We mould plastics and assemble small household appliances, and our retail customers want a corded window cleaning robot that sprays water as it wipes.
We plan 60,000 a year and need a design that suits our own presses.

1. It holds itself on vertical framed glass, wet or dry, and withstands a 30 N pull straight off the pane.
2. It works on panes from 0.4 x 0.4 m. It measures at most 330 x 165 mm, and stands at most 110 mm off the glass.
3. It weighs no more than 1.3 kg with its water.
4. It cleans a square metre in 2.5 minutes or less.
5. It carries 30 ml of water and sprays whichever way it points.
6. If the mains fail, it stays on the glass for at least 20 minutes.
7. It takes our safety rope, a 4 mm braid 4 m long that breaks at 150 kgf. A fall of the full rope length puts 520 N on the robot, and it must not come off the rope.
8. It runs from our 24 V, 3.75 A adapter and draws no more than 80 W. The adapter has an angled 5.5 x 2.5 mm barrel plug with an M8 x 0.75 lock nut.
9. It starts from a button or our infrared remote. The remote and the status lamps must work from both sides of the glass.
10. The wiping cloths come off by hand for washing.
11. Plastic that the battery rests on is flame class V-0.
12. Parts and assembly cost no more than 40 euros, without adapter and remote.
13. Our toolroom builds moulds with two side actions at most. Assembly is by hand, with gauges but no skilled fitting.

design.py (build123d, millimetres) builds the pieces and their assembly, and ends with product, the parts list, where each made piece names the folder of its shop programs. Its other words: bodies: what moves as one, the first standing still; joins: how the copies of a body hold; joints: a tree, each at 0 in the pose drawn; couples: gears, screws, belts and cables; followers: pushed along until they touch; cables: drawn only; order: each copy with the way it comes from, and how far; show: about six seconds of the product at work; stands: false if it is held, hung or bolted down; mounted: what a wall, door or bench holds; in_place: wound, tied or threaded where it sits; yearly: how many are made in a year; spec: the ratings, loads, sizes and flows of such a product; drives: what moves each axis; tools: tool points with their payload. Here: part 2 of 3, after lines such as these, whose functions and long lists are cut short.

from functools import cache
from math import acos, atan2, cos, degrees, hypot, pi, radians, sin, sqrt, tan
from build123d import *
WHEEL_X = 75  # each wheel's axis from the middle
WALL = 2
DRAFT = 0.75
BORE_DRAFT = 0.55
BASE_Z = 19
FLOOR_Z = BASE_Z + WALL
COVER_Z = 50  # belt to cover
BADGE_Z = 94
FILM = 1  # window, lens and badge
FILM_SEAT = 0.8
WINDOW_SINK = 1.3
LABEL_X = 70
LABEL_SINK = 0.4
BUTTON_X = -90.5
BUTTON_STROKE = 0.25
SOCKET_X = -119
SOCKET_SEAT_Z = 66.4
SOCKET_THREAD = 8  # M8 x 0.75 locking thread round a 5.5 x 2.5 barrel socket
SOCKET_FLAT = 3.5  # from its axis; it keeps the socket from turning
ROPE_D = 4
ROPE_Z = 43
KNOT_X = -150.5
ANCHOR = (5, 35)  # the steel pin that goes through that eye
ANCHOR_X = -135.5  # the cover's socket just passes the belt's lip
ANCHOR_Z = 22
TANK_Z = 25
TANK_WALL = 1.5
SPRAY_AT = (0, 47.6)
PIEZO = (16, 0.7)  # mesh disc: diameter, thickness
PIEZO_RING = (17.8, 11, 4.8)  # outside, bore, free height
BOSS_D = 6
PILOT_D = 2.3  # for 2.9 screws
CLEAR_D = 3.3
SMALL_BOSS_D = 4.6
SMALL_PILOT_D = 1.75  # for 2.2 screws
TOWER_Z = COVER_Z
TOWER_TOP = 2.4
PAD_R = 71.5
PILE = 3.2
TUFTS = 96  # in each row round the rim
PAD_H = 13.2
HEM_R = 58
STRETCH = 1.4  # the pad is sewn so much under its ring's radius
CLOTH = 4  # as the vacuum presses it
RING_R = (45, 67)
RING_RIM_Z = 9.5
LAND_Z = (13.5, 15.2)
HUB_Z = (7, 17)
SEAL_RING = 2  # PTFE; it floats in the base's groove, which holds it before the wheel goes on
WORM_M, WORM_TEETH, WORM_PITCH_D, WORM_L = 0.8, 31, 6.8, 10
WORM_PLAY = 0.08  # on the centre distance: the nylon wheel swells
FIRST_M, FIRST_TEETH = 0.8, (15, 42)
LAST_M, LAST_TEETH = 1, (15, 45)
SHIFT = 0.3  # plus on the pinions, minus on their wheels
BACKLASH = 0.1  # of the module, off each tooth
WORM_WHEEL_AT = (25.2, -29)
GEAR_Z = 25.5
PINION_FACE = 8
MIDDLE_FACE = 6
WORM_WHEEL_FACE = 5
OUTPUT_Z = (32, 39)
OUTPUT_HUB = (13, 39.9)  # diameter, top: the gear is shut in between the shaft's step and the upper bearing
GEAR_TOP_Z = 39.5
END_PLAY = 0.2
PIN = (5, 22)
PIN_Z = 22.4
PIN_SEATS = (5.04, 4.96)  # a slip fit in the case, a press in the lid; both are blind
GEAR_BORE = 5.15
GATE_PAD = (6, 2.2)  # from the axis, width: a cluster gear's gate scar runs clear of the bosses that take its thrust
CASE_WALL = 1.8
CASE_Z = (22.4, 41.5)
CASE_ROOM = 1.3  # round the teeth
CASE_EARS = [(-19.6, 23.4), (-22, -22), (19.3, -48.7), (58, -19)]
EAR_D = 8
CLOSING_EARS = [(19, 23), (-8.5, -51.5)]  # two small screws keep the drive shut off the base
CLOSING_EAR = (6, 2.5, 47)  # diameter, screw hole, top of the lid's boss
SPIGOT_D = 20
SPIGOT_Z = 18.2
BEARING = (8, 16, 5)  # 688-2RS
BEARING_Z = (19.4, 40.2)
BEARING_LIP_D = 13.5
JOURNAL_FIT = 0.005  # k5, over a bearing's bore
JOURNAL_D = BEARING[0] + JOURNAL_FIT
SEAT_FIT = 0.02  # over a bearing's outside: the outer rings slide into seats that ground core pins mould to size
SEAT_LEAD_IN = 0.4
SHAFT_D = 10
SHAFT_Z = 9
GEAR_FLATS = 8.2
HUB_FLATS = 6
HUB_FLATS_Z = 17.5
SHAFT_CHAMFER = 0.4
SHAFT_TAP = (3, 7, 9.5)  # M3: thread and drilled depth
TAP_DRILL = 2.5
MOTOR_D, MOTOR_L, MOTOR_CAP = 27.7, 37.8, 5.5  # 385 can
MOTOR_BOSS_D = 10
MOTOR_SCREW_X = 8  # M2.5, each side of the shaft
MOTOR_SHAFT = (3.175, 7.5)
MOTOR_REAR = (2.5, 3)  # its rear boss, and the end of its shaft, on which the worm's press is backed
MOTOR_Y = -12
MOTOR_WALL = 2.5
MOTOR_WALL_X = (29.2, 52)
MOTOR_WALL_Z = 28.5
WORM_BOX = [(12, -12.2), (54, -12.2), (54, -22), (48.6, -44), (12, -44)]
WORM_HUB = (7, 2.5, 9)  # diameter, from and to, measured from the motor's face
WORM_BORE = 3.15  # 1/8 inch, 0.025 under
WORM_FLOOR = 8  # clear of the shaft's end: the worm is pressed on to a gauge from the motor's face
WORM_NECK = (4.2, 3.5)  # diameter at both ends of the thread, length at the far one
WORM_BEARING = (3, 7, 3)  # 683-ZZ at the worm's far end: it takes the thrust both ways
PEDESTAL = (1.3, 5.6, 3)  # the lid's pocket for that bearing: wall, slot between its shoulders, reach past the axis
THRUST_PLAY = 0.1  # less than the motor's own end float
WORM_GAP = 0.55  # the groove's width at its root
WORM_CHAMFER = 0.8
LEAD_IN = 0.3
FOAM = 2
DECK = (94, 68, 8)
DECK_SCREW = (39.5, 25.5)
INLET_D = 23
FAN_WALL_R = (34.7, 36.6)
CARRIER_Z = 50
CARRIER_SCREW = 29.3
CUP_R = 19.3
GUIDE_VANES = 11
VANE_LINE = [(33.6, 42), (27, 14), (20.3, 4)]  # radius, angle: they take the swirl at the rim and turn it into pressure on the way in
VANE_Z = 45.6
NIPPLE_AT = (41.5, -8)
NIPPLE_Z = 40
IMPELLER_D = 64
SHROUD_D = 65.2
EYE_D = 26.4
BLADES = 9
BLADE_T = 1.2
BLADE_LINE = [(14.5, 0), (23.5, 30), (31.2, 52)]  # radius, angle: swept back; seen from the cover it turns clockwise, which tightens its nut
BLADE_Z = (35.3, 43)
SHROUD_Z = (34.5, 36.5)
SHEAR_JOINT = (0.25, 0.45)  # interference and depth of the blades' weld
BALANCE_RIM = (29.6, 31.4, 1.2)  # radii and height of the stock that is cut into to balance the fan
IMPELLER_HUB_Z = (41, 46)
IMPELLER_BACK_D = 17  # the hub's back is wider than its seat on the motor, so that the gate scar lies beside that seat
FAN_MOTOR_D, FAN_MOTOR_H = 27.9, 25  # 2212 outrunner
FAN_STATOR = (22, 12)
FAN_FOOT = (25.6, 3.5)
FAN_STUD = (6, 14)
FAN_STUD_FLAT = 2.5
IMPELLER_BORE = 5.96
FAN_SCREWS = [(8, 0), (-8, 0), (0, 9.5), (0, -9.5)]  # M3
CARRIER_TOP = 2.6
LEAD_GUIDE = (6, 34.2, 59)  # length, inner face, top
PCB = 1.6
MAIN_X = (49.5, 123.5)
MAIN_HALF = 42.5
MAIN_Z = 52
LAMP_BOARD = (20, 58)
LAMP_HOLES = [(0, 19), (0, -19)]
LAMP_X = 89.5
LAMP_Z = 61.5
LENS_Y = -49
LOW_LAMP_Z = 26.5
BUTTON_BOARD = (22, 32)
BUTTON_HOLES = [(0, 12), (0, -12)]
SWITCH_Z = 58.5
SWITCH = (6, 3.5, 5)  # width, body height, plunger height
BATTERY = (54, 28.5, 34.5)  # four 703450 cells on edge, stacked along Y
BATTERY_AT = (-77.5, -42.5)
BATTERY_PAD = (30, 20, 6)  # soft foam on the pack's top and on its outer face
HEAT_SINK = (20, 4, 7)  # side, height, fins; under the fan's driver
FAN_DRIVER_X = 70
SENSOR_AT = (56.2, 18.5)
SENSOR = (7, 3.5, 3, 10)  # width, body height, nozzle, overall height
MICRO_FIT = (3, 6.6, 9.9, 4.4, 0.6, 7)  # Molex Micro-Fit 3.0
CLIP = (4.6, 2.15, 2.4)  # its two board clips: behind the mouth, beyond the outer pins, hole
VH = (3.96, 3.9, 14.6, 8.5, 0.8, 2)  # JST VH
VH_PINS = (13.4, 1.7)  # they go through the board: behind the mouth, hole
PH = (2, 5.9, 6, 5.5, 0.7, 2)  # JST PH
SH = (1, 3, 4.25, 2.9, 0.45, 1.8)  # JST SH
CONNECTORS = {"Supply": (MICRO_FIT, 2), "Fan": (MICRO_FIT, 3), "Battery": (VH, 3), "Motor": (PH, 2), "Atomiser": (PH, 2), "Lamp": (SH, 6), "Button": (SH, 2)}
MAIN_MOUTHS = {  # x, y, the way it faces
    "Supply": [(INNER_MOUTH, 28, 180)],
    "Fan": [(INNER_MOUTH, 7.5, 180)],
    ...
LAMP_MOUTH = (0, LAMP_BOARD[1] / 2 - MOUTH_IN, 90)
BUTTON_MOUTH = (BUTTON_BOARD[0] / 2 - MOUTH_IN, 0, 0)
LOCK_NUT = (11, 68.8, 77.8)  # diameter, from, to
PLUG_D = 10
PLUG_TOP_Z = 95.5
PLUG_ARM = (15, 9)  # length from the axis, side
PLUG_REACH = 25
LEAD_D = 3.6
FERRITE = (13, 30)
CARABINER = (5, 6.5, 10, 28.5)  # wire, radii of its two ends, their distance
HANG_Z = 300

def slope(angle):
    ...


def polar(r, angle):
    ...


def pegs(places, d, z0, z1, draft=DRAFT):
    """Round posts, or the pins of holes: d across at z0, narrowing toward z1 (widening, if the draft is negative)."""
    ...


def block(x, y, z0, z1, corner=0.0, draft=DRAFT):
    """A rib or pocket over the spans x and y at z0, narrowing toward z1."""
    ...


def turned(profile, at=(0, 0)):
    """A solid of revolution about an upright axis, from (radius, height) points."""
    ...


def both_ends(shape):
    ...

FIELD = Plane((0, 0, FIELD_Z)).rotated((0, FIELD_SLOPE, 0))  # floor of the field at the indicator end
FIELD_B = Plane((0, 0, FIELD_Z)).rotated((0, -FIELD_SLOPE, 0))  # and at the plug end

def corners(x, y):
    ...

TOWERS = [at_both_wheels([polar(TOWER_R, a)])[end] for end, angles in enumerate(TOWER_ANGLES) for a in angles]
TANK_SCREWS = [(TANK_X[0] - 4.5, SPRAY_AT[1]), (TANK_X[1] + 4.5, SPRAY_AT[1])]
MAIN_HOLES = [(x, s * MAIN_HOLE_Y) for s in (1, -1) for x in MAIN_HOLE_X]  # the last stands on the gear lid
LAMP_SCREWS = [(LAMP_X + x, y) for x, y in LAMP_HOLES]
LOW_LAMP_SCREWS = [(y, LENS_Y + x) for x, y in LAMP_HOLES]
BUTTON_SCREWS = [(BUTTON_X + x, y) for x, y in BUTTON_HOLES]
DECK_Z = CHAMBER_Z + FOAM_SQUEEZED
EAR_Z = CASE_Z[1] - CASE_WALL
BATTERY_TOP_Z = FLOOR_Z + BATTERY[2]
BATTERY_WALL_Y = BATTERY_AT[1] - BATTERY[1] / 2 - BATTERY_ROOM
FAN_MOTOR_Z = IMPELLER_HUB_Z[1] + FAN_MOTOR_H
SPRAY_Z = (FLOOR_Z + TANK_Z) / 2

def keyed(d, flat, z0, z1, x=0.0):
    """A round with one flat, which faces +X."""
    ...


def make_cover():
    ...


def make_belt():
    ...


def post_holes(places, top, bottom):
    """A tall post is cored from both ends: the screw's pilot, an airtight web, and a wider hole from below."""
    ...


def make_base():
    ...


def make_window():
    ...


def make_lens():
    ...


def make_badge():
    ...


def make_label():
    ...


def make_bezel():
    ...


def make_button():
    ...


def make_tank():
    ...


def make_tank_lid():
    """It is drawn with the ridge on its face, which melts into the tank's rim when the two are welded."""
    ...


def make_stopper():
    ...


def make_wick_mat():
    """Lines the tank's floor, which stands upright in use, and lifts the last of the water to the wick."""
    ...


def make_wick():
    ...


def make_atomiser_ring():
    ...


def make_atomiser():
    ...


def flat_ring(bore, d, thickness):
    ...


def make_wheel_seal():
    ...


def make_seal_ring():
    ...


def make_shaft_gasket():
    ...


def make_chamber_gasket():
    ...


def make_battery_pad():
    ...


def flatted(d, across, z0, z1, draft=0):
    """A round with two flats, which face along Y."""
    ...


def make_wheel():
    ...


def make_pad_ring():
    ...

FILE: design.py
def make_pad():
    """Microfibre pile, stretched over the ring and drawn in by its elastic hem."""
    side = [(PAD_R - 6, 0), (PAD_R - 2.6, 0.9), (PAD_R, 4.2), (PAD_R, 8), (PAD_R - 2, 11.5), (PAD_R - 5.6, PAD_H)]
    tufts = []
    for row, ((r0, z0), (r1, z1)) in enumerate(zip(side[1:], side[2:])):
        rise = degrees(atan2(r0 - r1, z1 - z0))
        out, up = polar(0.8, rise)
        for k in range(TUFTS - row % 2):
            turn, lean = (k + 0.5 + row % 2 / 2) * 360 / TUFTS, 16 * sin(2.3 * k + row)
            way = (*polar(cos(radians(0.7 * rise + lean / 3)), turn + lean), sin(radians(0.7 * rise + lean / 3)))
            root = Plane((*polar((r0 + r1) / 2 - out, turn), (z0 + z1) / 2 - up), z_dir=way)
            tufts.append(Solid.make_cone(1.75, 0.4, PILE + 0.4 + 0.4 * sin(3.7 * k + row), root))
    with BuildPart() as pad:
        add(turned([(0, 0), *side, (HEM_R, PAD_H - 1.5), (HEM_R, RING_RIM_Z), (RING_R[1] - STRETCH, RING_RIM_Z), (RING_R[1] - STRETCH, CLOTH), (0, CLOTH)]))
        add(tufts)
    return pad.part


def tip_r(module, teeth, shift):
    return module * (teeth / 2 + 1 + shift)


def toothed(module, teeth, shift, z0, z1, lead=0):
    """Involute teeth of 20 degrees, with a tooth on +X at mid height; with a lead they follow a right-handed helix."""
    pitch, tip, root = module * teeth / 2, tip_r(module, teeth, shift), module * (teeth / 2 - 1.25 + shift)
    base = pitch * cos(radians(20))
    involute = lambda r: tan(acos(base / r)) - acos(base / r)
    half = lambda r: degrees((pi / 2 + 2 * shift * slope(20) - BACKLASH) / teeth + involute(pitch) - involute(max(r, base)))
    foot, twist, edges = max(root, base), 360 * (z1 - z0) / lead if lead else 0, []
    for k in range(teeth):
        at = lambda r, side, step=0: (*polar(r, (k + step) * 360 / teeth + side * half(r) - twist / 2), z0)
        knee = foot + 0.4 * (tip - foot)
        edges += [Edge.make_three_point_arc(*(at(r, side) for r in (foot, knee, tip))) for side in (-1, 1)]
        edges += [Edge.make_line(at(tip, -1), at(tip, 1)), Edge.make_line(at(root, 1), at(root, -1, 1))]
        edges += [Edge.make_line(at(root, side), at(foot, side)) for side in (-1, 1) if foot > root]
    with BuildPart() as gear:
        if lead:
            add(Solid.extrude_linear_with_rotation(Face(Wire(edges)), (0, 0, z0), (0, 0, z1 - z0), twist))
        else:
            extrude(Face(Wire(edges)), z1 - z0, dir=(0, 0, 1))
    return gear.solid()


def groove(r0, r1, z0, z1):
    """A ring-shaped pocket, open at z0."""
    lean = abs(z1 - z0) * slope(2)
    return turned([(r0, z0), (r1, z0), (r1 - lean, z1), (r0 + lean, z1)])


def bearing_to(a, b):
    return degrees(atan2(b[1] - a[1], b[0] - a[0]))


def meshed(at, teeth, other_at, other_teeth, other_turn):
    """The turn at which a gear meshes with another."""
    line = bearing_to(other_at, at)
    return line + 180 - (180 - other_teeth * (line - other_turn)) / teeth


LAST_CENTRES, FIRST_CENTRES, WORM_WHEEL_R = LAST_M * sum(LAST_TEETH) / 2, FIRST_M * sum(FIRST_TEETH) / 2, hypot(*WORM_WHEEL_AT)
MIDDLE_AT = polar(LAST_CENTRES, bearing_to((0, 0), WORM_WHEEL_AT) - degrees(acos((LAST_CENTRES**2 + WORM_WHEEL_R**2 - FIRST_CENTRES**2) / (2 * LAST_CENTRES * WORM_WHEEL_R))))
PINS = [MIDDLE_AT, WORM_WHEEL_AT]
MIDDLE_TURN = meshed(MIDDLE_AT, LAST_TEETH[0], (0, 0), LAST_TEETH[1], 0)
WORM_WHEEL_TURN = meshed(WORM_WHEEL_AT, FIRST_TEETH[0], MIDDLE_AT, FIRST_TEETH[1], MIDDLE_TURN)
WORM_X = WORM_WHEEL_AT[0] + (WORM_M * WORM_TEETH + WORM_PITCH_D) / 2 + WORM_PLAY
WORM_Z = GEAR_Z + PINION_FACE + WORM_WHEEL_FACE / 2
WORM_LEAD = round(pi * WORM_M, 2)
WORM_D = WORM_PITCH_D + 2 * WORM_M
WORM_ROOT_D = WORM_PITCH_D - 2.5 * WORM_M
WORM_WHEEL_LEAD = round(pi * WORM_M * WORM_TEETH * pi * WORM_PITCH_D / WORM_LEAD)  # its teeth lean by the worm's lead angle, 6.7 degrees
WORM_MESH = MOTOR_Y - WORM_WHEEL_AT[1]  # from the motor's face
WORM_JOURNAL = WORM_MESH + WORM_L / 2 + WORM_NECK[1]
WORM_END = WORM_JOURNAL + WORM_BEARING[2]
WORM_TURN = 180 - 360 * WORM_MESH / WORM_LEAD + WORM_WHEEL_TURN * WORM_TEETH
THRUST_Y = MOTOR_Y - WORM_JOURNAL - WORM_BEARING[2] / 2


def gear_bore():
    """A running bore with a lead-in, drafted from both ends to a waist."""
    r, waist = GEAR_BORE / 2, (GEAR_Z + GEAR_TOP_Z) / 2
    mouth = r + (waist - GEAR_Z) * slope(BORE_DRAFT)
    return turned([(0, GEAR_Z), (mouth + 0.4, GEAR_Z), (mouth, GEAR_Z + 0.4), (r, waist), (mouth, GEAR_TOP_Z), (0, GEAR_TOP_Z)])


def gate_pad(web, face):
    """A short rib beside the hub, on +X, from the web to the height of the hub's face."""
    r, half = GATE_PAD[0], GATE_PAD[1] / 2
    return block((GEAR_BORE / 2, r + half), (-half, half), web, face, 0.6)


def make_output_gear():
    z0, z1 = OUTPUT_Z
    rim = tip_r(LAST_M, LAST_TEETH[1], -SHIFT) - 4.5
    with BuildPart() as gear:
        add(toothed(LAST_M, LAST_TEETH[1], -SHIFT, z0, z1))
        add([groove(7.3, rim, z0, z0 + 2.2), groove(7.3, rim, z1, z1 - 2.2)], mode=Mode.SUBTRACT)
        add(pegs([(0, 0)], OUTPUT_HUB[0], z1, OUTPUT_HUB[1], 0))
        add(flatted(SHAFT_D + 0.05, GEAR_FLATS + 0.05, z0, OUTPUT_HUB[1]), mode=Mode.SUBTRACT)
        chamfer(gear.faces().group_by(Axis.Z)[0].sort_by(SortBy.AREA)[0].inner_wires()[0].edges(), 0.3)
    return gear.part


def make_middle_gear():
    step = GEAR_Z + MIDDLE_FACE
    with BuildPart() as gear:
        add(toothed(FIRST_M, FIRST_TEETH[1], -SHIFT, GEAR_Z, step))
        add(toothed(LAST_M, LAST_TEETH[0], SHIFT, step, GEAR_TOP_Z))
        add(groove(4.6, tip_r(FIRST_M, FIRST_TEETH[1], -SHIFT) - 4, GEAR_Z, step - 2.4), mode=Mode.SUBTRACT)
        add(gate_pad(step, GEAR_Z))
        add(gear_bore(), mode=Mode.SUBTRACT)
    return gear.part


def make_worm_wheel():
    step = GEAR_Z + PINION_FACE
    top = step + WORM_WHEEL_FACE
    with BuildPart() as gear:
        add(toothed(FIRST_M, FIRST_TEETH[0], SHIFT, GEAR_Z, step))
        add(toothed(WORM_M, WORM_TEETH, 0, step, top, WORM_WHEEL_LEAD))
        add(groove(4.5, tip_r(WORM_M, WORM_TEETH, 0) - 3.5, top, step + 2.4), mode=Mode.SUBTRACT)
        add(pegs([(0, 0)], 9, top, GEAR_TOP_Z, 0))
        add(gate_pad(step, GEAR_TOP_Z))
        add(gear_bore(), mode=Mode.SUBTRACT)
    return gear.part


def make_worm():
    """One start, right-handed; the motor's face is z = 0."""
    r0, r1, bore, c = WORM_ROOT_D / 2, WORM_D / 2, WORM_BORE / 2, WORM_CHAMFER
    (hub_d, start, hub_end), neck, journal = WORM_HUB, WORM_NECK[0] / 2, (WORM_BEARING[0] + JOURNAL_FIT) / 2
    z0, z1 = WORM_MESH - WORM_L / 2, WORM_MESH + WORM_L / 2
    flank = (r1 + 0.3 - r0) * slope(20)
    section = Face(Wire.make_polygon([(r0, 0, -WORM_GAP / 2), (r1 + 0.3, 0, -WORM_GAP / 2 - flank), (r1 + 0.3, 0, WORM_GAP / 2 + flank), (r0, 0, WORM_GAP / 2)]))
    turn = Solid.sweep(section, Wire([Edge.make_helix(WORM_LEAD, WORM_LEAD, r0)]), is_frenet=True)
    with BuildPart() as worm:
        add(turned([(0, z0), (r1 - c, z0), (r1, z0 + c), (r1, z1 - c), (r1 - c, z1), (0, z1)]).rotate(Axis.Z, 37))
        for k in range(int(z0 / WORM_LEAD) - 1, int(z1 / WORM_LEAD) + 2):
            add(turn.moved(Pos(0, 0, k * WORM_LEAD)), mode=Mode.SUBTRACT)
        add(turned([(bore + LEAD_IN, start), (hub_d / 2 - LEAD_IN, start), (hub_d / 2, start + LEAD_IN), (hub_d / 2, hub_end), (neck, hub_end), (neck, WORM_JOURNAL), (journal, WORM_JOURNAL),
                    (journal, WORM_END - LEAD_IN), (journal - LEAD_IN, WORM_END), (0, WORM_END), (0, WORM_FLOOR), (bore, WORM_FLOOR), (bore, start + LEAD_IN)]))
    return worm.part


def make_wheel_shaft():
    low, high, top = BEARING_Z[0] + BEARING[2], BEARING_Z[1], BEARING_Z[1] + BEARING[2]
    r, big, ease, drill = JOURNAL_D / 2, SHAFT_D / 2, SHAFT_CHAMFER, TAP_DRILL / 2
    thread, depth, drilled = SHAFT_TAP
    with BuildPart() as shaft:
        add(turned([(0, SHAFT_Z), (r - ease, SHAFT_Z), (r, SHAFT_Z + ease), (r, low), (big, low), (big, high), (r, high), (r, top - ease), (r - ease, top), (0, top)]))
        for across, z0, z1 in ((HUB_FLATS, SHAFT_Z, HUB_FLATS_Z), (GEAR_FLATS, OUTPUT_Z[0], top)):
            add(both_ends(block((-6, 6), (across / 2, 6), z0, z1, draft=0)), mode=Mode.SUBTRACT)
        add(turned([(0, SHAFT_Z), (thread / 2 + LEAD_IN, SHAFT_Z), (thread / 2, SHAFT_Z + LEAD_IN), (thread / 2, SHAFT_Z + depth), (drill, SHAFT_Z + depth), (drill, SHAFT_Z + drilled), (0, SHAFT_Z + drilled + drill / slope(70))]), mode=Mode.SUBTRACT)
    return shaft.part


def case_plan(more, z0, z1, draft):
    """The room that the gears need, so much wider at z0."""
    rounds = [((0, 0), tip_r(LAST_M, LAST_TEETH[1], -SHIFT)), (MIDDLE_AT, tip_r(FIRST_M, FIRST_TEETH[1], -SHIFT)), (WORM_WHEEL_AT, tip_r(WORM_M, WORM_TEETH, 0) - 0.3)]
    wires = [Wire.make_polygon([(*p, z) for p in WORM_BOX]).offset_2d(more - CASE_WALL - less - 0.01, Kind.INTERSECTION) for z, less in ((z0, 0), (z1, abs(z1 - z0) * slope(draft)))]
    return Solid.make_loft(wires, ruled=True) + [pegs([at], 2 * (r + CASE_ROOM + more), z0, z1, draft)[0] for at, r in rounds]


def case_ears(z0, z1):
    """Lugs for the four screws that hold the drive to the base, and for the two that keep it shut."""
    toward = [(0, 0), (0, 0), WORM_WHEEL_AT, (WORM_X, CASE_EARS[3][1]), (0, 0), MIDDLE_AT]
    with BuildPart() as ears:
        with BuildSketch(Plane.XY.offset(z0)):
            for at, inner in zip(CASE_EARS + CLOSING_EARS, toward):
                with Locations(Pos(at) * Rot(0, 0, bearing_to(at, inner)) * Pos(2.5, 0)):
                    SlotCenterToCenter(5, EAR_D if at in CASE_EARS else CLOSING_EAR[0])
        extrude(amount=z1 - z0)
    return ears.solids()


def seats(places, d, mouth, floor):
    """Round seats with a lead-in."""
    ease = SEAT_LEAD_IN if floor > mouth else -SEAT_LEAD_IN
    return [turned([(0, mouth), (d / 2 + SEAT_LEAD_IN, mouth), (d / 2, mouth + ease), (d / 2, floor), (0, floor)], at) for at in places]


def cradle(d, y0, y1):
    """A slot round the worm's axis, open toward the case."""
    with BuildPart() as slot:
        with BuildSketch(Plane((WORM_X, y1, WORM_Z), x_dir=(1, 0, 0), z_dir=(0, -1, 0))):
            Circle(d / 2)
            Polygon((d / 2, 0), (-d / 2, 0), (-d / 2 - d * slope(2), -d), (d / 2 + d * slope(2), -d), align=None)
        extrude(amount=y1 - y0)
    return slot.solid()


def motor_notch():
    """The lid's motor wall drops in here."""
    return block((MOTOR_WALL_X[0] - 0.15, MOTOR_WALL_X[1] + 0.15), (MOTOR_Y - 4, MOTOR_Y + 1), CASE_Z[1], MOTOR_WALL_Z - 0.2)


def make_gear_case():
    (z0, z1), axis = CASE_Z, [(0, 0)]
    floor, mouth, thrust = z0 + CASE_WALL, BEARING_Z[0] + BEARING[2] + SEAT_LEAD_IN, WORM_BEARING[1] / 2
    with BuildPart() as case:
        add(case_plan(CASE_WALL, z1, z0, DRAFT))
        add(case_ears(EAR_Z, z1))
        add(case_plan(0, z1, floor, DRAFT), mode=Mode.SUBTRACT)
        add(pegs(axis, SPIGOT_D, z0, SPIGOT_Z) + pegs(axis, SPIGOT_D, z0, mouth, 0) + pegs(PINS, 9, PIN_Z - END_PLAY - 1, GEAR_Z - END_PLAY, 0))
        saddle = WORM_Z - thrust - 0.05  # shuts the worm's bearing in the lid's pocket
        add([block((WORM_X - thrust, WORM_X + thrust), (THRUST_Y - 0.8, THRUST_Y + 0.8), floor, saddle), block((WORM_X - 0.7, WORM_X + 0.7), (WORM_BOX[-1][1] + 1, THRUST_Y), floor, saddle - 1)])
        add(seats(axis, BEARING[1] + SEAT_FIT, mouth, BEARING_Z[0]) + pegs(axis, BEARING_LIP_D, SPIGOT_Z, mouth, 0), mode=Mode.SUBTRACT)
        add(seats(PINS, PIN_SEATS[0], GEAR_Z - END_PLAY, PIN_Z - END_PLAY), mode=Mode.SUBTRACT)
        add(pegs(CASE_EARS, CLEAR_D, EAR_Z, z1, 0) + pegs(CLOSING_EARS, CLOSING_EAR[1], EAR_Z, z1, 0), mode=Mode.SUBTRACT)
        add(motor_notch(), mode=Mode.SUBTRACT)
    return case.part


def motor_holes():
    return [Solid.make_cylinder(1.4, MOTOR_WALL + 1.5, Plane((WORM_X + dx, MOTOR_Y + 1, WORM_Z), z_dir=(0, -1, 0))) for dx in (MOTOR_SCREW_X, -MOTOR_SCREW_X)]


def make_gear_lid():
    """The drive is built up on its lid, in plain view; the case goes on last."""
    z0, axis = CASE_Z[1], [(0, 0)]
    z1, low, high = z0 + CASE_WALL, BEARING_Z[1], BEARING_Z[1] + BEARING[2] + END_PLAY
    post = [(MAIN_HOLES[3][0] - WHEEL_X, MAIN_HOLES[3][1])]
    wall = block((MOTOR_WALL_X[0], MOTOR_WALL_X[1]), (MOTOR_Y - MOTOR_WALL - 0.06, MOTOR_Y + 1), z0, MOTOR_WALL_Z, draft=0.6) + block(MOTOR_WALL_X, (MOTOR_Y - 1, MOTOR_Y + 1), z0, z1, draft=0)
    (cheek, slot, reach), pocket = PEDESTAL, (WORM_BEARING[2] + THRUST_PLAY) / 2
    dx, dy = WORM_BEARING[1] / 2 + cheek + 0.2, pocket + cheek
    with BuildPart() as lid:
        add(case_plan(CASE_WALL, z0, z1, 0))
        add(case_ears(z0, z1))
        add(wall - block((20, 60), (MOTOR_Y, 0), 20, 50, draft=0))
        add(block((WORM_X - dx, WORM_X + dx), (THRUST_Y - dy, THRUST_Y + dy), z0, WORM_Z - reach, 1.8, 0.6))
        add([cradle(MOTOR_BOSS_D + 0.2, MOTOR_Y - 4, MOTOR_Y + 1), cradle(slot, THRUST_Y - dy - 1, THRUST_Y + dy + 1), cradle(WORM_BEARING[1] + SEAT_FIT, THRUST_Y - pocket, THRUST_Y + pocket)], mode=Mode.SUBTRACT)
        add(pegs(axis, SPIGOT_D, z0, low, 0) + pegs(axis, SPIGOT_D, z1, high + 1.4) + pegs(post, BOSS_D, MAIN_Z, z1, -DRAFT))
        add(pegs(PINS, 9, z0, GEAR_TOP_Z + END_PLAY, 0) + pegs(PINS, 8.4, z1, PIN_Z + PIN[1] + 1.3, 0) + pegs(CLOSING_EARS, SMALL_BOSS_D, CLOSING_EAR[2], z1, -DRAFT))
        add(seats(axis, BEARING[1] + SEAT_FIT, low, high) + pegs(axis, BEARING_LIP_D, low, high + 2, 0), mode=Mode.SUBTRACT)
        add(seats(PINS, PIN_SEATS[1], GEAR_TOP_Z + END_PLAY, PIN_Z + PIN[1]), mode=Mode.SUBTRACT)
        add(pegs(CASE_EARS, CLEAR_D, z0, z1, 0) + pegs(CLOSING_EARS, SMALL_PILOT_D + 0.1, z0, CLOSING_EAR[2], 0) + pegs(post, PILOT_D, MAIN_Z, z1, 0), mode=Mode.SUBTRACT)
        add(motor_holes(), mode=Mode.SUBTRACT)
    return lid.part


def make_chamber_lid():
    axis, top, (r0, r1) = [(0, 0)], DECK_Z + WALL, FAN_WALL_R
    bosses = corners(CARRIER_SCREW, CARRIER_SCREW)
    lean = (CARRIER_Z - top) * slope(0.6)
    with BuildPart() as lid:
        with BuildSketch(Plane.XY.offset(DECK_Z)):
            RectangleRounded(*DECK)
            Circle(r1)
            with Locations(*corners(*DECK_SCREW)):
                Circle(CLEAR_D / 2, mode=Mode.SUBTRACT)
        extrude(amount=WALL)
        add(turned([(r0, top), (r1, top), (r1 - lean, CARRIER_Z), (r0 + lean, CARRIER_Z)]))  # fan housing
        with PolarLocations(0, 4, 45):
            add(block((r1 - 1, r1 + 3), (-0.8, 0.8), top, CARRIER_Z - 1, draft=0.6))
        add(pegs(bosses, BOSS_D, CARRIER_Z, top, -DRAFT) + pegs(axis, INLET_D + 2, top, SHROUD_Z[0] - 0.2, 0) + pegs([NIPPLE_AT], 3.4, top, NIPPLE_Z, 2))
        add(post_holes(bosses, CARRIER_Z, DECK_Z) + pegs([NIPPLE_AT], 1.4, DECK_Z, NIPPLE_Z, BORE_DRAFT), mode=Mode.SUBTRACT)
        add(turned([(0, DECK_Z), (INLET_D / 2 + 1.2, DECK_Z), (INLET_D / 2, DECK_Z + 1.2), (INLET_D / 2, SHROUD_Z[0]), (0, SHROUD_Z[0])]), mode=Mode.SUBTRACT)  # inlet
    return lid.part


def vanes(line, count, thickness, z0, z1, draft):
    """A ring of curved blades through (radius, angle) points."""
    with BuildSketch(Plane.XY.offset(z0)) as blade:
        SlotArc(Edge.make_three_point_arc(*[polar(*p) for p in line]), thickness)
    one = Solid.extrude_taper(blade.sketch.face(), (0, 0, z1 - z0), draft) if draft else Solid.extrude(blade.sketch.face(), (0, 0, z1 - z0))
    return [one.rotate(Axis.Z, k * 360 / count) for k in range(count)]


def make_fan_carrier():
    """Closes the fan housing, and leads the air up round the motor."""
    axis, top = [(0, 0)], FAN_MOTOR_Z + CARRIER_TOP
    lip, (length, y, z) = FAN_WALL_R[0] + 0.05, LEAD_GUIDE
    with BuildPart() as carrier:
        with BuildSketch(Plane.XY.offset(CARRIER_Z)):
            Circle(FAN_WALL_R[1] - 0.2)
            with PolarLocations(CARRIER_SCREW * sqrt(2) - 4, 4, 45):
                SlotCenterToCenter(8, EAR_D - 1)
            with Locations(*corners(CARRIER_SCREW, CARRIER_SCREW)):
                Circle(CLEAR_D / 2, mode=Mode.SUBTRACT)
        extrude(amount=WALL)
        add(pegs(axis, 2 * CUP_R + 3.6, CARRIER_Z, top, 1))
        add(turned([(lip - 1.3, CARRIER_Z), (lip, CARRIER_Z), (lip, CARRIER_Z - 1), (lip - 0.4, CARRIER_Z - 1.5), (lip - 1.3, CARRIER_Z - 1.5)]))
        add(vanes(VANE_LINE, GUIDE_VANES, BLADE_T, VANE_Z, CARRIER_Z, -0.6))
        add(both_ends(block((-length / 2, length / 2), (y, y + 1.4), CARRIER_Z + WALL, z)))  # the leads run between these and the cup
        add(pegs(axis, 2 * CUP_R, CARRIER_Z, FAN_MOTOR_Z, 1), mode=Mode.SUBTRACT)
        with BuildSketch(Plane.XY.offset(FAN_MOTOR_Z)) as holes:
            Circle(CUP_R - 1)
            Circle(FAN_FOOT[0] / 2, mode=Mode.SUBTRACT)
            with PolarLocations(0, 2, angular_range=180):
                Rectangle(2 * CUP_R, 7, mode=Mode.SUBTRACT)
            fillet(holes.vertices(), 1.5)
            Circle(3.5)
            with Locations(*FAN_SCREWS):
                Circle(1.7)
        extrude(amount=CARRIER_TOP, mode=Mode.SUBTRACT)
    return carrier.part


def make_impeller():
    axis = [(0, 0)]
    with BuildPart() as impeller:
        add(pegs(axis, IMPELLER_D, BLADE_Z[1], BLADE_Z[1] + 1.6, 0) + pegs(axis, 12, BLADE_Z[1], IMPELLER_HUB_Z[0], 0) + pegs(axis, IMPELLER_BACK_D, BLADE_Z[1], IMPELLER_HUB_Z[1], 0))
        add(vanes(BLADE_LINE, BLADES, BLADE_T, *BLADE_Z, -0.6))
        add(keyed(IMPELLER_BORE, FAN_STUD_FLAT + 0.05, *IMPELLER_HUB_Z), mode=Mode.SUBTRACT)
        chamfer(impeller.faces().sort_by(Axis.Z)[-1].inner_wires()[0].edges(), LEAD_IN)
    return impeller.part


def make_shroud():
    """Each groove locates its blade over a narrower step; in the weld the blade shears into that, and the melt fills the play."""
    (z0, z1), eye, r, floor = SHROUD_Z, EYE_D / 2, SHROUD_D / 2, BLADE_Z[0]
    step = floor + SHEAR_JOINT[1]
    with BuildPart() as shroud:
        add(turned([(eye, z0 - 1.1), (eye + 1.2, z0 - 1.1), (eye + 1.2, z0), (r, z0), (r, z1), (eye + 0.3, z1), (eye, z1 - 0.3)]))
        add(groove(*BALANCE_RIM[:2], z0, z0 - BALANCE_RIM[2]))
        add(vanes(BLADE_LINE, BLADES, BLADE_T + 0.18, step, z1, 0), mode=Mode.SUBTRACT)
        add(vanes(BLADE_LINE, BLADES, BLADE_T - SHEAR_JOINT[0], floor, step, 0), mode=Mode.SUBTRACT)
    return shroud.part


def bare_board(length, width, corner, holes, d):
    with BuildPart() as board:
        with BuildSketch():
            RectangleRounded(length, width, corner)
            with Locations(*holes):
                Circle(d / 2, mode=Mode.SUBTRACT)
        extrude(amount=PCB)
    return board.part


MAIN_CENTRE = sum(MAIN_X) / 2


def clips(series, ways):
    """The holes that a header needs in its board, for clips or pins: (x, y) from its mouth, and diameter."""
    half = series[0] * (ways - 1) / 2
    if series == VH:
        return [((-VH_PINS[0], k * series[0] - half), VH_PINS[1]) for k in range(ways)]
    return [((-CLIP[0], s * (half + CLIP[1])), CLIP[2]) for s in (1, -1) if series == MICRO_FIT]

def make_main_board():
    holes = [((x - dx - MAIN_CENTRE, y + dy), d) for name, kind in CONNECTORS.items() for x, y, _ in MAIN_MOUTHS[name] for (dx, dy), d in clips(*kind)]
    with BuildPart() as board:
        add(bare_board(MAIN_X[1] - MAIN_X[0], 2 * MAIN_HALF, 4, [(x - MAIN_CENTRE, y) for x, y in MAIN_HOLES], 3.2))
        add([pegs([at], d, 0, PCB, 0)[0] for at, d in holes], mode=Mode.SUBTRACT)
    return board.part


def make_lamp_board():
    return bare_board(*LAMP_BOARD, 2, LAMP_HOLES, 2.7)


def make_button_board():
    return bare_board(*BUTTON_BOARD, 2, BUTTON_HOLES, 2.7)


# ---- Bought parts


def make_wheel_motor():
    """The front lies on z = 0, the can behind it."""
    axis = [(0, 0)]
    with BuildPart() as motor:
        add(pegs(axis, MOTOR_D, 0, MOTOR_CAP - MOTOR_L, 0))
        fillet(motor.faces().sort_by(Axis.Z)[-1].edges(), 0.9)
        add(pegs(axis, MOTOR_D - 1, -10, -MOTOR_L, 0) + pegs(axis, MOTOR_BOSS_D, 2, -MOTOR_L - MOTOR_REAR[0], 0))
        with Locations((9, 0, -MOTOR_L - 2.5), (-9, 0, -MOTOR_L - 2.5)):
            Box(0.4, 2.8, 5)  # terminals
        add(pegs(axis, MOTOR_SHAFT[0] + 0.04, 2, -MOTOR_L - MOTOR_REAR[0], 0) + pegs([(MOTOR_SCREW_X, 0), (-MOTOR_SCREW_X, 0)], 2.5, 0, -3, 0), mode=Mode.SUBTRACT)
    return motor.part


def make_wheel_motor_shaft():
    with BuildPart() as shaft:
        add(pegs([(0, 0)], MOTOR_SHAFT[0], -MOTOR_L - MOTOR_REAR[1], MOTOR_SHAFT[1], 0))
        chamfer(shaft.edges().group_by(Axis.Z)[-1], 0.5)
    return shaft.part


def make_fan_motor_base():
    """The mounting face lies on z = 0, the bell and the stud point to +z."""
    (d, h), axis = FAN_FOOT, [(0, 0)]
    with BuildPart() as base:
        with BuildSketch():
            Circle(d / 2)
            with PolarLocations(d / 2, 4, 45):
                Circle(4.3, mode=Mode.SUBTRACT)
        extrude(amount=h)
        add(pegs(axis, 8.8, 0, FAN_MOTOR_H - 3, 0))  # tube with the two ball bearings
        add(pegs(FAN_SCREWS, 3, 0, h, 0) + pegs(axis, 4.6, 0, FAN_MOTOR_H, 0), mode=Mode.SUBTRACT)
    return base.part


def make_fan_motor_stator():
    d, stack = FAN_STATOR
    with BuildPart() as stator:
        with Locations((0, 0, FAN_MOTOR_H / 2 + 0.5)):
            Cylinder(d / 2, stack)
            Cylinder(d / 2 - 1, stack + 6)  # coils
            Cylinder(4.4, FAN_MOTOR_H, mode=Mode.SUBTRACT)
            with PolarLocations(9.2, 12):
                Box(6.6, 0.9, FAN_MOTOR_H, mode=Mode.SUBTRACT)
    return stator.part


def make_fan_motor_rotor():
    r, bore, h = FAN_MOTOR_D / 2, FAN_STATOR[0] / 2 + 0.25, FAN_MOTOR_H
    with BuildPart() as bell:
        add(turned([(0, 0.5), (2.2, 0.5), (2.2, h - 2.5), (bore, h - 2.5), (bore, 4), (r, 4), (r, h - 1.6), (r - 0.6, h - 1), (6, h - 1), (6, h), (0, h)]))
        with BuildSketch(Plane.XY.offset(h - 3)):
            with PolarLocations(8.7, 6, 30):
                RectangleRounded(4.2, 4.8, 0.9)
        extrude(amount=3, mode=Mode.SUBTRACT)
        add(keyed(FAN_STUD[0], FAN_STUD_FLAT, h, h + FAN_STUD[1]))
    return bell.part


def make_battery():
    with BuildPart() as pack:
        Box(*BATTERY, align=(Align.CENTER, Align.CENTER, Align.MIN))
        fillet(pack.edges(), 1.5)
    return pack.part


def make_heat_sink():
    side, h, fins = HEAT_SINK
    with BuildPart() as sink:
        Box(side, side, 1.2, align=(Align.CENTER, Align.CENTER, Align.MIN))
        with GridLocations(0, (side - 0.8) / (fins - 1), 1, fins):
            Box(side, 0.8, h, align=(Align.CENTER, Align.CENTER, Align.MIN))
    return sink.part


def make_switch_body():
    w, h, _ = SWITCH
    with BuildPart() as body:
        Box(w, w, h, align=(Align.CENTER, Align.CENTER, Align.MIN))
        with Locations((0, 2.25, 0.15), (0, -2.25, 0.15)):
            Box(9, 0.7, 0.3)  # terminals
        add(pegs([(0, 0)], 3.7, h, h - 0.8 - BUTTON_STROKE, 0), mode=Mode.SUBTRACT)
    return body.part


def make_switch_plunger():
    with BuildPart() as plunger:
        add(pegs([(0, 0)], 3.5, SWITCH[1] - 0.8, SWITCH[2], 0))
        chamfer(plunger.edges().group_by(Axis.Z)[-1], 0.15)
    return plunger.part


def make_pressure_sensor():
    w, h, nozzle, top = SENSOR
    with BuildPart() as sensor:
        Box(w, w, h, align=(Align.CENTER, Align.CENTER, Align.MIN))
        with Locations((0, 0, 0.15)):
            with GridLocations(0, 2.54, 1, 3):
                Box(10.6, 0.5, 0.3)  # terminals
        add(pegs([(0, 0)], nozzle, h, top, 0))
        add(pegs([(0, 0)], 1, top, h, 0), mode=Mode.SUBTRACT)
    return sensor.part


def header(series, ways):
    """A side-entry header on a board at z = 0; its mouth lies on x = 0 and faces +X."""
    pitch, more, depth, h, wall, _ = series
    half = (pitch * (ways - 1) + more) / 2
    with BuildPart() as shell:
        add([block((-depth, 0), (-half, half), 0, h, draft=0), *[pegs([at], d - 0.3, 0, -PCB - 0.8, 0)[0] for at, d in clips(series, ways)]])
        with Locations((-depth, 0, 0.15)):
            with GridLocations(0, pitch, 1, ways):
                Box(1.5, 0.25 * pitch, 0.3)  # solder tails
        add(block((2 * wall - depth, 0), (wall - half, half - wall), wall, h - wall, draft=0), mode=Mode.SUBTRACT)
        add(block((-depth / 2, 0), (-0.4 * pitch, 0.4 * pitch), wall, h, draft=0), mode=Mode.SUBTRACT)  # keyway
    return shell.part


def housing(series, ways):
    """The crimp plug that goes into that header, held by its friction lock."""
    pitch, more, depth, h, wall, out = series
    half, grip = (pitch * (ways - 1) + more) / 2, wall - 0.015
    with BuildPart() as plug:
        add(block((2 * wall - depth, out), (grip - half, half - grip), grip, h - grip, draft=0))
        add(block((out - 0.8, out), (-half, half), grip, h, draft=0))  # finger flange
        add(block((0.2 - depth / 2, out), (-0.3 * pitch, 0.3 * pitch), h / 2, h, draft=0))  # key
        with BuildSketch(Plane.YZ.offset(out)):
            with Locations((0, h / 2)):
                with GridLocations(pitch, 0, ways, 1):
                    Rectangle(0.8 * pitch, 0.9 * pitch)
        extrude(amount=-0.6, mode=Mode.SUBTRACT)
    return plug.part


SOCKET_Z = SOCKET_SEAT_Z - 2.2
SOCKET_H = 9


def make_socket():
    """Its shoulder lies on z = 0, against the inside of the cover."""
    with BuildPart() as socket:
        add(turned([(0, -7), (5, -7), (5, -1.5), (5.6, -1.5), (5.6, 0), (SOCKET_THREAD / 2, 0), (SOCKET_THREAD / 2, SOCKET_H), (2.8, SOCKET_H), (2.8, -1), (1.22, -1), (1.22, 7), (0, 7)]))
        add(block((SOCKET_FLAT, SOCKET_THREAD), (-4, 4), 0, SOCKET_H, draft=0), mode=Mode.SUBTRACT)
        with Locations((0, 2.5, -8.5), (0, -2.5, -8.5)):
            Box(2.4, 0.4, 3)  # solder tags
    return socket.part


def make_plug():
    """In the socket's frame; the lead leaves toward -X."""
    neck_z, top, (length, side) = LOCK_NUT[2] - SOCKET_Z + 0.5, PLUG_TOP_Z - SOCKET_Z, PLUG_ARM
    arm = Plane((0, 0, top - side / 2), x_dir=(0, 1, 0), z_dir=(-1, 0, 0))
    ribs = [(3.8 - 0.3 * k - sunk, length + 2.2 * k + along) for k in range(4) for sunk, along in ((0.7, 0), (0.7, 0.7), (0, 0.7), (0.2, 2.2))]
    with BuildPart() as plug:
        add(turned([(1.27, -0.5), (2.75, -0.5), (2.75, SOCKET_H), (3.5, SOCKET_H), (3.5, SOCKET_H + 2), (2.75, SOCKET_H + 2), (2.75, neck_z), (PLUG_D / 2, neck_z), (PLUG_D / 2, top), (0, top), (0, 8), (1.27, 8)]))
        fillet(plug.edges().group_by(Axis.Z)[-1], 1.2)
        with BuildSketch(arm):
            RectangleRounded(side, side, 2)
        extrude(amount=length)
        add(arm * turned([(0, length), *ribs, (2.4, PLUG_REACH), (0, PLUG_REACH)]))  # strain relief
        with BuildSketch(Plane.XZ):
            Polygon((-3, top - 14), (-3, top - 8), (-11, top - 8), align=None)
        extrude(amount=1.5, both=True)
    return plug.part


def make_lock_nut():
    d, z0, z1 = LOCK_NUT[0], LOCK_NUT[1] - SOCKET_Z, LOCK_NUT[2] - SOCKET_Z
    with BuildPart() as nut:
        add(turned([(SOCKET_THREAD / 2, z0), (d / 2 - 0.5, z0), (d / 2 - 0.5, z0 + 1.4), (d / 2, z0 + 1.8), (d / 2, z1 - 1.8), (d / 2 - 0.5, z1 - 1.4), (d / 2 - 0.5, z1), (2.85, z1), (2.85, SOCKET_H + 2), (SOCKET_THREAD / 2, SOCKET_H + 2)]))
        with BuildSketch(Plane.XY.offset(z0)):
            with PolarLocations(d / 2 + 0.05, 30):
                Rectangle(0.6, 0.6, rotation=45)  # knurl
        extrude(amount=z1 - z0, mode=Mode.SUBTRACT)
    return nut.part


def make_knot():
    """A figure-eight knot; the rope runs along x."""
    with BuildPart() as knot:
        Sphere(3.6)
        for tilt in (55, 125):
            with Locations(Rot(0, tilt, tilt / 3)):
                Torus(2.9, ROPE_D / 2 - 0.2 + tilt / 1000)
    return knot.part


def make_hitch():
    """The fixed eye at the rope's end, round its pin; both strands go out along -X to the figure-eight knot that closes it."""
    r = (ANCHOR[0] + ROPE_D) / 2 - 0.02
    with BuildPart() as hitch:
        Torus(r, ROPE_D / 2)
        with BuildSketch(Plane.YZ.offset(0.4 - r)):
            with GridLocations(ROPE_D - 0.4, 0, 2, 1):
                Circle(ROPE_D / 2 - 0.1)
        extrude(amount=KNOT_X - ANCHOR_X + r)
        with Locations((KNOT_X - ANCHOR_X, 0, 0)):
            add(make_knot())
    return hitch.part


def make_ferrite():
    """The moulded sleeve on the lead, along z."""
    r, length = FERRITE[0] / 2, FERRITE[1]
    with BuildPart() as sleeve:
        add(turned([(LEAD_D / 2, 0), (2.8, 0), (3.2, 4), (r - 1, 4.5), (r, 5.5), (r, length - 5.5), (r - 1, length - 4.5), (3.2, length - 4), (2.8, length), (LEAD_D / 2, length)]))
    return sleeve.part


def make_carabiner():
    """A snap hook lying flat, with its small end at the origin."""
    wire, small, large, span = CARABINER
    lean = 90 + degrees(atan2(large - small, sqrt(span**2 - (large - small) ** 2)))
    (x0, y0), (x1, y1) = polar(small, lean), polar(large, lean)
    with BuildPart() as hook:
        with BuildLine(Plane.XY.offset(wire / 2)) as path:
            ThreePointArc((small + x0, -y0), (0, 0), (small + x0, y0))
            Line((small + x0, y0), (small + span + x1, y1))
            ThreePointArc((small + span + x1, y1), (small + span + large, 0), (small + span + x1, -y1))
            Line((small + span + x1, -y1), (small + x0, -y0))
        with BuildSketch(Plane(path.wire() @ 0, z_dir=path.wire() % 0)):
            Circle(wire / 2)
        sweep()
    return hook.part


def make_adapter_plug():
    """The straight plug at the lead's far end, along z from where the lead enters."""
    with BuildPart() as plug:
        add(turned([(0, 0), (2.7, 0), (3.6, 9), (PLUG_D / 2, 10), (PLUG_D / 2, 28), (2.75, 28), (2.75, 38), (1.27, 38), (1.27, 29), (0, 29)]))
    return plug.part


def hexagon_nut(thread, across, height):
    with BuildPart() as nut:
        with BuildSketch():
            RegularPolygon(across / 2, 6, major_radius=False)
            Circle(thread / 2, mode=Mode.SUBTRACT)
        extrude(amount=height)
    return nut.part


def pan_screw(d, length, head_d, head_h, point):
    with BuildPart() as screw:
        add(turned([(0, -length), (d / 2 - point / 2, -length), (d / 2, point - length), (d / 2, 0), (head_d / 2, 0), (head_d / 2, head_h / 2), (head_d / 3.2, head_h), (0, head_h)]))
        with BuildSketch(Plane.XY.offset(head_h)):
            Rectangle(0.9 * d, 0.22 * d)
            Rectangle(0.22 * d, 0.9 * d)
        extrude(amount=-0.6 * head_h, mode=Mode.SUBTRACT)
    return screw.part


def bearing_ring(bore, d, width):
    with BuildPart() as ring:
        add(flat_ring(bore, d, width))
        chamfer(ring.edges().filter_by(GeomType.CIRCLE), 0.04 * width)
    return ring.part


def dowel(d, length):
    with BuildPart() as pin:
        add(pegs([(0, 0)], d, 0, length, 0))
        chamfer(pin.edges().filter_by(GeomType.CIRCLE), d / 10)
    return pin.part


def make_impeller_nut():
    with BuildPart() as nut:
        add(hexagon_nut(FAN_STUD[0], 10, 5.2))
        add(turned([(FAN_STUD[0] / 2, 5.2), (4.7, 5.2), (4, 7), (FAN_STUD[0] / 2, 7)]))  # nylon insert
    return nut.part


# ---- Places. The glass is the plane x = 0, and the robot hangs on it with the indicator up.
BODY = Location(Plane((0, 0, HANG_Z), x_dir=(0, 0, 1), z_dir=(1, 0, 0)))
DRIVES = [BODY * Pos(WHEEL_X, 0), BODY * Rot(0, 0, 180) * Pos(WHEEL_X, 0)]  # upper, lower
MOTOR = Location(Plane((WORM_X, MOTOR_Y, WORM_Z), x_dir=(1, 0, 0), z_dir=(0, -1, 0)))
FAN = BODY * Pos(0, 0, FAN_MOTOR_Z) * Rot(180, 0, 0)
SOCKET = BODY * Pos(SOCKET_X, 0, SOCKET_Z)
DOWN = Rot(180, 0, 0)
LAMP_BOARDS = [Pos(LAMP_X, 0, LAMP_Z - PCB), Location(Plane((0, LENS_Y, LOW_LAMP_Z + PCB), x_dir=(0, 1, 0), z_dir=(0, 0, -1)))]  # in the body's frame
SLEEVE = Pos(112, -36, FERRITE[0] / 2) * Rot(0, 0, -72)
LEAD_END = SLEEVE * Pos(FERRITE[1] + 20, 0, (PLUG_D - FERRITE[0]) / 2)
ROPE_END = Pos(76, -78, 0) * Rot(0, 0, -55)
KNOT_ON_SILL = (-7.5, 0, 4.9)
BATTERY_PADS = [Pos(*BATTERY_AT, BATTERY_TOP_Z), Pos(BATTERY_AT[0], BATTERY_WALL_Y, FLOOR_Z + 2 + BATTERY_PAD[1] / 2) * Rot(-90, 0, 0)]
BUTTON_PLACE = Pos(BUTTON_X, 0, SWITCH_Z - PCB)


def mouth(board, x, y, facing):
    return board * Pos(x, y, PCB) * Rot(0, 0, facing)


MOUTHS = {name: [("Main board-1", mouth(Pos(0, 0, MAIN_Z), *p)) for p in places] for name, places in MAIN_MOUTHS.items()}
MOUTHS["Lamp"] += [(f"Lamp board-{n}", mouth(board, *LAMP_MOUTH)) for n, board in enumerate(LAMP_BOARDS, 1)]
MOUTHS["Button"] += [("Button board-1", mouth(BUTTON_PLACE, *BUTTON_MOUTH))]

if __name__ == "__main__":
    screw, long_screw, small_screw = pan_screw(2.9, 9.5, 5.5, 2.4, 2.3), pan_screw(2.9, 13, 5.5, 2.4, 2.3), pan_screw(2.2, 6.5, 4.2, 1.8, 1.8)
    motor_screw, fan_screw, wheel_screw = pan_screw(2.5, 5, 5, 2.1, 0.3), pan_screw(3, 6, 5.6, 2.4, 0.4), pan_screw(3, 8, 5.6, 2.4, 0.4)
    outer_ring, inner_ring = bearing_ring(11, *BEARING[1:]), bearing_ring(BEARING[0], 10.6, BEARING[2])
    small_outer_ring, small_inner_ring = bearing_ring(4.7, *WORM_BEARING[1:]), bearing_ring(WORM_BEARING[0], 4.3, WORM_BEARING[2])
    seal, shaft_gasket, case, lid, pin = make_wheel_seal(), make_shaft_gasket(), make_gear_case(), make_gear_lid(), dowel(*PIN)
    motor, motor_shaft, worm, worm_wheel = make_wheel_motor(), make_wheel_motor_shaft(), make_worm(), make_worm_wheel()
    middle_gear, output_gear, shaft = make_middle_gear(), make_output_gear(), make_wheel_shaft()
    wheel, ring, pad, seal_ring = make_wheel(), make_pad_ring(), make_pad(), make_seal_ring()
    lamp_board, battery_pad = make_lamp_board(), make_battery_pad()
    headers, housings = ({name: make(*kind) for name, kind in CONNECTORS.items()} for make in (header, housing))
    assembly = Compound(children=[
        BODY * make_base(),  # Base-1
        BODY * make_belt(),  # Belt-1
        BODY * make_cover(),  # Cover-1
        BODY * Pos(0, 0, -WINDOW_SINK) * FIELD.location * make_window(),  # Window-1
        BODY * Pos(0, 0, BADGE_Z - FILM) * make_badge(),  # Badge-1
        BODY * Pos(0, 0, -LABEL_SINK) * FIELD_B.location * Pos(-LABEL_X, 0) * make_label(),  # Label-1
        BODY * Pos(0, LENS_Y, BASE_Z + FILM_SEAT - FILM) * make_lens(),  # Underside lens-1
        BODY * make_bezel(),  # Button bezel-1
        BODY * make_button(),  # Button-1
        BODY * make_tank(),  # Tank-1
        BODY * make_tank_lid(),  # Tank lid-1
        BODY * make_stopper(),  # Stopper-1
        BODY * Pos(*SPRAY_AT, SPRAY_Z - PIEZO_RING[2] / 2) * make_atomiser_ring(),  # Atomiser ring-1
        BODY * Pos(*SPRAY_AT, SPRAY_Z) * make_atomiser(),  # Atomiser-1
        BODY * Pos(*SPRAY_AT, SPRAY_Z + PIEZO[1] / 2) * make_wick(),  # Wick-1
        BODY * Pos(0, 0, TANK_Z + TANK_WALL) * make_wick_mat(),  # Wick mat-1
        BODY * Pos(0, 0, DECK_Z - FOAM) * make_chamber_gasket(),  # Chamber gasket-1
        BODY * make_chamber_lid(),  # Chamber lid-1
        BODY * make_fan_carrier(),  # Fan carrier-1
        BODY * make_impeller(),  # Impeller-1
        BODY * make_shroud(),  # Impeller shroud-1
        BODY * Pos(0, 0, IMPELLER_HUB_Z[0]) * DOWN * make_impeller_nut(),  # Impeller nut-1
        FAN * make_fan_motor_base(),  # Fan motor base-1
        FAN * make_fan_motor_stator(),  # Fan motor stator-1
        FAN * make_fan_motor_rotor(),  # Fan motor rotor-1
        *[drive * Pos(0, 0, LAND_Z[1] + SEAL_RING) * seal for drive in DRIVES],  # Wheel seal
        *[drive * Pos(0, 0, LAND_Z[1]) * seal_ring for drive in DRIVES],  # Seal ring
        *[drive * Pos(0, 0, FLOOR_Z) * shaft_gasket for drive in DRIVES],  # Shaft gasket
        *[drive * case for drive in DRIVES],  # Gear case
        *[drive * lid for drive in DRIVES],  # Gear lid
        *[drive * Pos(*at, PIN_Z) * pin for drive in DRIVES for at in PINS],  # Gear pin
        *[drive * Pos(0, 0, z) * outer_ring for drive in DRIVES for z in BEARING_Z],  # Bearing outer ring
        *[drive * Pos(0, 0, z) * inner_ring for drive in DRIVES for z in BEARING_Z],  # Bearing inner ring
        *[drive * MOTOR * motor for drive in DRIVES],  # Wheel motor
        *[drive * MOTOR * motor_shaft for drive in DRIVES],  # Wheel motor shaft
        *[drive * MOTOR * Rot(0, 0, WORM_TURN) * worm for drive in DRIVES],  # Worm
        *[drive * MOTOR * Pos(0, 0, WORM_JOURNAL) * small_outer_ring for drive in DRIVES],  # Worm bearing outer ring
        *[drive * MOTOR * Pos(0, 0, WORM_JOURNAL) * small_inner_ring for drive in DRIVES],  # Worm bearing inner ring
        *[drive * Pos(WORM_WHEEL_AT) * Rot(0, 0, WORM_WHEEL_TURN) * worm_wheel for drive in DRIVES],  # Worm wheel
        *[drive * Pos(MIDDLE_AT) * Rot(0, 0, MIDDLE_TURN) * middle_gear for drive in DRIVES],  # Middle gear
        *[drive * output_gear for drive in DRIVES],  # Output gear
        *[drive * shaft for drive in DRIVES],  # Wheel shaft
        *[drive * wheel for drive in DRIVES],  # Wheel
        *[drive * ring for drive in DRIVES],  # Pad ring
        *[drive * pad for drive in DRIVES],  # Pad
        BODY * Pos(MAIN_CENTRE, 0, MAIN_Z) * make_main_board(),  # Main board-1
        *[BODY * place * lamp_board for place in LAMP_BOARDS],  # Lamp board
        BODY * BUTTON_PLACE * make_button_board(),  # Button board-1
        BODY * Pos(*SENSOR_AT, MAIN_Z + PCB) * make_pressure_sensor(),  # Pressure sensor-1
        BODY * Pos(FAN_DRIVER_X, MAIN_MOUTHS["Fan"][0][1], MAIN_Z) * DOWN * make_heat_sink(),  # Heat sink-1
        *[BODY * place * headers["Supply"] for _, place in MOUTHS["Supply"]],  # Supply header
        *[BODY * place * housings["Supply"] for _, place in MOUTHS["Supply"]],  # Supply plug
        *[BODY * place * headers["Fan"] for _, place in MOUTHS["Fan"]],  # Fan header
        *[BODY * place * housings["Fan"] for _, place in MOUTHS["Fan"]],  # Fan plug
        *[BODY * place * headers["Battery"] for _, place in MOUTHS["Battery"]],  # Battery header
        *[BODY * place * housings["Battery"] for _, place in MOUTHS["Battery"]],  # Battery plug
        *[BODY * place * headers["Motor"] for _, place in MOUTHS["Motor"]],  # Motor header
        *[BODY * place * housings["Motor"] for _, place in MOUTHS["Motor"]],  # Motor plug
        *[BODY * place * headers["Atomiser"] for _, place in MOUTHS["Atomiser"]],  # Atomiser header
        *[BODY * place * housings["Atomiser"] for _, place in MOUTHS["Atomiser"]],  # Atomiser plug
        *[BODY * place * headers["Lamp"] for _, place in MOUTHS["Lamp"]],  # Lamp header
        *[BODY * place * housings["Lamp"] for _, place in MOUTHS["Lamp"]],  # Lamp plug
        *[BODY * place * headers["Button"] for _, place in MOUTHS["Button"]],  # Button header
        *[BODY * place * housings["Button"] for _, place in MOUTHS["Button"]],  # Button plug
        BODY * Pos(BUTTON_X, 0, SWITCH_Z) * Rot(0, 0, 90) * make_switch_body(),  # Switch body-1
        BODY * Pos(BUTTON_X, 0, SWITCH_Z) * make_switch_plunger(),  # Switch plunger-1
        BODY * Pos(*BATTERY_AT, FLOOR_Z) * make_battery(),  # Battery-1
        *[BODY * place * battery_pad for place in BATTERY_PADS],  # Battery pad
        SOCKET * make_socket(),  # Socket-1
        BODY * Pos(SOCKET_X, 0, SOCKET_SEAT_Z) * hexagon_nut(SOCKET_THREAD, 10, 2),  # Socket nut-1
        SOCKET * make_plug(),  # Plug-1
        SOCKET * make_lock_nut(),  # Plug lock nut-1
        BODY * Pos(ANCHOR_X, 0, ANCHOR_Z) * dowel(*ANCHOR),  # Anchor pin-1
        BODY * Pos(ANCHOR_X, 0, ROPE_Z) * make_hitch(),  # Rope hitch-1
        ROPE_END * Pos(KNOT_ON_SILL) * make_knot(),  # Rope knot-1
        ROPE_END * make_carabiner(),  # Carabiner-1
        SLEEVE * Rot(0, 90, 0) * make_ferrite(),  # Ferrite sleeve-1
        LEAD_END * Rot(0, 90, 0) * make_adapter_plug(),  # Adapter plug-1
        *[BODY * Pos(*at, TOWER_Z - TOWER_TOP) * DOWN * long_screw for at in TOWERS],  # Case screw
        *[drive * Pos(*at, CASE_Z[1] + CASE_WALL) * long_screw for drive in DRIVES for at in CASE_EARS],  # Drive screw
        *[drive * Pos(*at, EAR_Z) * DOWN * small_screw for drive in DRIVES for at in CLOSING_EARS],  # Gear case screw
        *[BODY * Pos(*at, DECK_Z + WALL) * screw for at in corners(*DECK_SCREW)],  # Chamber screw
        *[BODY * Pos(*at, CARRIER_Z + WALL) * screw for at in corners(CARRIER_SCREW, CARRIER_SCREW)],  # Carrier screw
        *[BODY * Pos(*at, MAIN_Z + PCB) * screw for at in MAIN_HOLES],  # Main board screw
        *[BODY * Pos(*at, COVER_Z) * screw for at in TANK_SCREWS],  # Tank screw
        *[BODY * Pos(*at, LAMP_Z - PCB) * DOWN * small_screw for at in LAMP_SCREWS],  # Small board screw
        *[BODY * Pos(*at, SWITCH_Z - PCB) * DOWN * small_screw for at in BUTTON_SCREWS],  # Small board screw
        *[BODY * Pos(*at, LOW_LAMP_Z + PCB) * small_screw for at in LOW_LAMP_SCREWS],  # Small board screw
        *[drive * MOTOR * Pos(x, 0, MOTOR_WALL) * motor_screw for drive in DRIVES for x in (MOTOR_SCREW_X, -MOTOR_SCREW_X)],  # Motor screw
        *[BODY * Pos(*at, FAN_MOTOR_Z + CARRIER_TOP) * fan_screw for at in FAN_SCREWS],  # Fan motor screw
        *[drive * Pos(0, 0, HUB_Z[0]) * DOWN * wheel_screw for drive in DRIVES],  # Wheel screw
    ])


def at(place, x=0.0, y=0.0, z=0.0):
    """A point of a frame, in the product's coordinates."""
    return [round(v, 3) for v in (place * Pos(x, y, z)).position]


def way(place, x, y, z):
    return [round(v, 4) for v in (place * Pos(x, y, z)).position - place.position]


def copies(name, *numbers):
    return [f"{name}-{n}" for n in numbers]


def made(folder, material, finish, **more):
    return {"folder": folder, "material": material, "finish": finish, **more}


def tapped(d, pitch, start, end, male=False):
    return {"male": male, "d": d, "pitch": pitch, "from": list(start), "to": list(end)}


def lead(d, finish, *points):
    """A cable on the body, through (point, direction) in the body's frame."""
    return {"d": d, "finish": finish, "through": [["body", at(BODY, *p), way(BODY, *Vector(along).normalized())] for p, along in points]}


def wires(d, colours, *points, tails=None):
    """Wires side by side, through (middle, direction, step from one wire to the next); tails are their own first points."""
    runs = [[(Vector(p) + Vector(step) * (k - (len(colours) - 1) / 2), along) for p, along, step in points] for k in range(len(colours))]
    return [lead(d, f"{colour} plastic", *tail, *run) for colour, run, tail in zip(colours, runs, tails or [[]] * len(colours))]


def crimps(name, n=0, way_in=-1, order=1):
    """Where the wires enter a plug (or leave it, with way_in = 1), as a point of wires()."""
    (pitch, _, _, h, _, out), place = CONNECTORS[name][0], MOUTHS[name][n][1]
    return at(place, out - 0.6, 0, h / 2), way(place, way_in, 0, 0), way(place, 0, order * pitch, 0)


def coil(centre, r, z0, z1, step):
    """One loose turn, as points of wires(): the slack that lets the cover lie open beside the base."""
    return [(Vector(*centre, z0 + (z1 - z0) * turn / 360) + Vector(polar(r, turn - 90)), polar(1, turn), polar(step, turn + 90)) for turn in range(0, 361, 90)]


def put(*names, side=1, travel=70, **more):
    """A step from the cover's side (1) or from the glass's side (-1)."""
    return {"put": [n for name in names for n in ([name] if isinstance(name, str) else name)], "from": [side, 0, 0], "travel": travel, **more}


WHITE, BLACK, GREY, SMOKE = "#f1f1ee plastic", "#1b1b1d plastic", "#3a3b3e plastic", "#10141c plastic"
WHEEL_MOTOR = "brushed DC motor 385, 24 V 8 W, 9000 rpm, shaft 3.175 x 7.5 with its rear end open and 0.4 to 0.6 of end float, with suppression capacitors"
FAN_MOTOR = "brushless outrunner motor 2212, 1750 KV, 15 A, two ball bearings, flatted shaft with a ground 6 h6 pilot and an M6 end"
TACT = "tactile switch 6 x 6 x 5, surface mount, 3.5 N"
PLUG = "angled DC barrel plug 5.5 x 2.5 with lock nut, 24 V 5 A"
SERIES = {MICRO_FIT: "Molex Micro-Fit 3.0, 8.5 A", VH: "JST VH 3.96, 10 A", PH: "JST PH 2.0, 2 A", SH: "JST SH 1.0, 1 A"}
ENDS = [("upper", 1), ("lower", 2)]
NORMAL = [1, 0, 0]
RATIOS = -LAST_TEETH[1] / LAST_TEETH[0], -FIRST_TEETH[1] / FIRST_TEETH[0], WORM_TEETH


ON_BODY = {
    1: ["Base", "Belt", "Cover", "Window", "Badge", "Label", "Underside lens", "Button bezel", "Tank", "Tank lid", "Stopper", "Atomiser ring", "Atomiser", "Chamber gasket", "Chamber lid", "Fan carrier",
        "Fan motor base", "Fan motor stator", "Main board", "Button board", "Switch body", "Battery", "Pressure sensor", "Heat sink", "Socket", "Socket nut", "Plug", "Plug lock nut",
        "Wick", "Wick mat", "Anchor pin", "Rope hitch"],
    2: ["Wheel seal", "Seal ring", "Shaft gasket", "Gear case", "Gear lid", "Wheel motor", "Worm bearing outer ring", "Lamp board", "Battery pad", "Tank screw"],
    4: ["Gear pin", "Bearing outer ring", "Gear case screw", "Chamber screw", "Carrier screw", "Main board screw", "Motor screw", "Fan motor screw"],
    6: ["Small board screw"],
    8: ["Case screw", "Drive screw"],
}
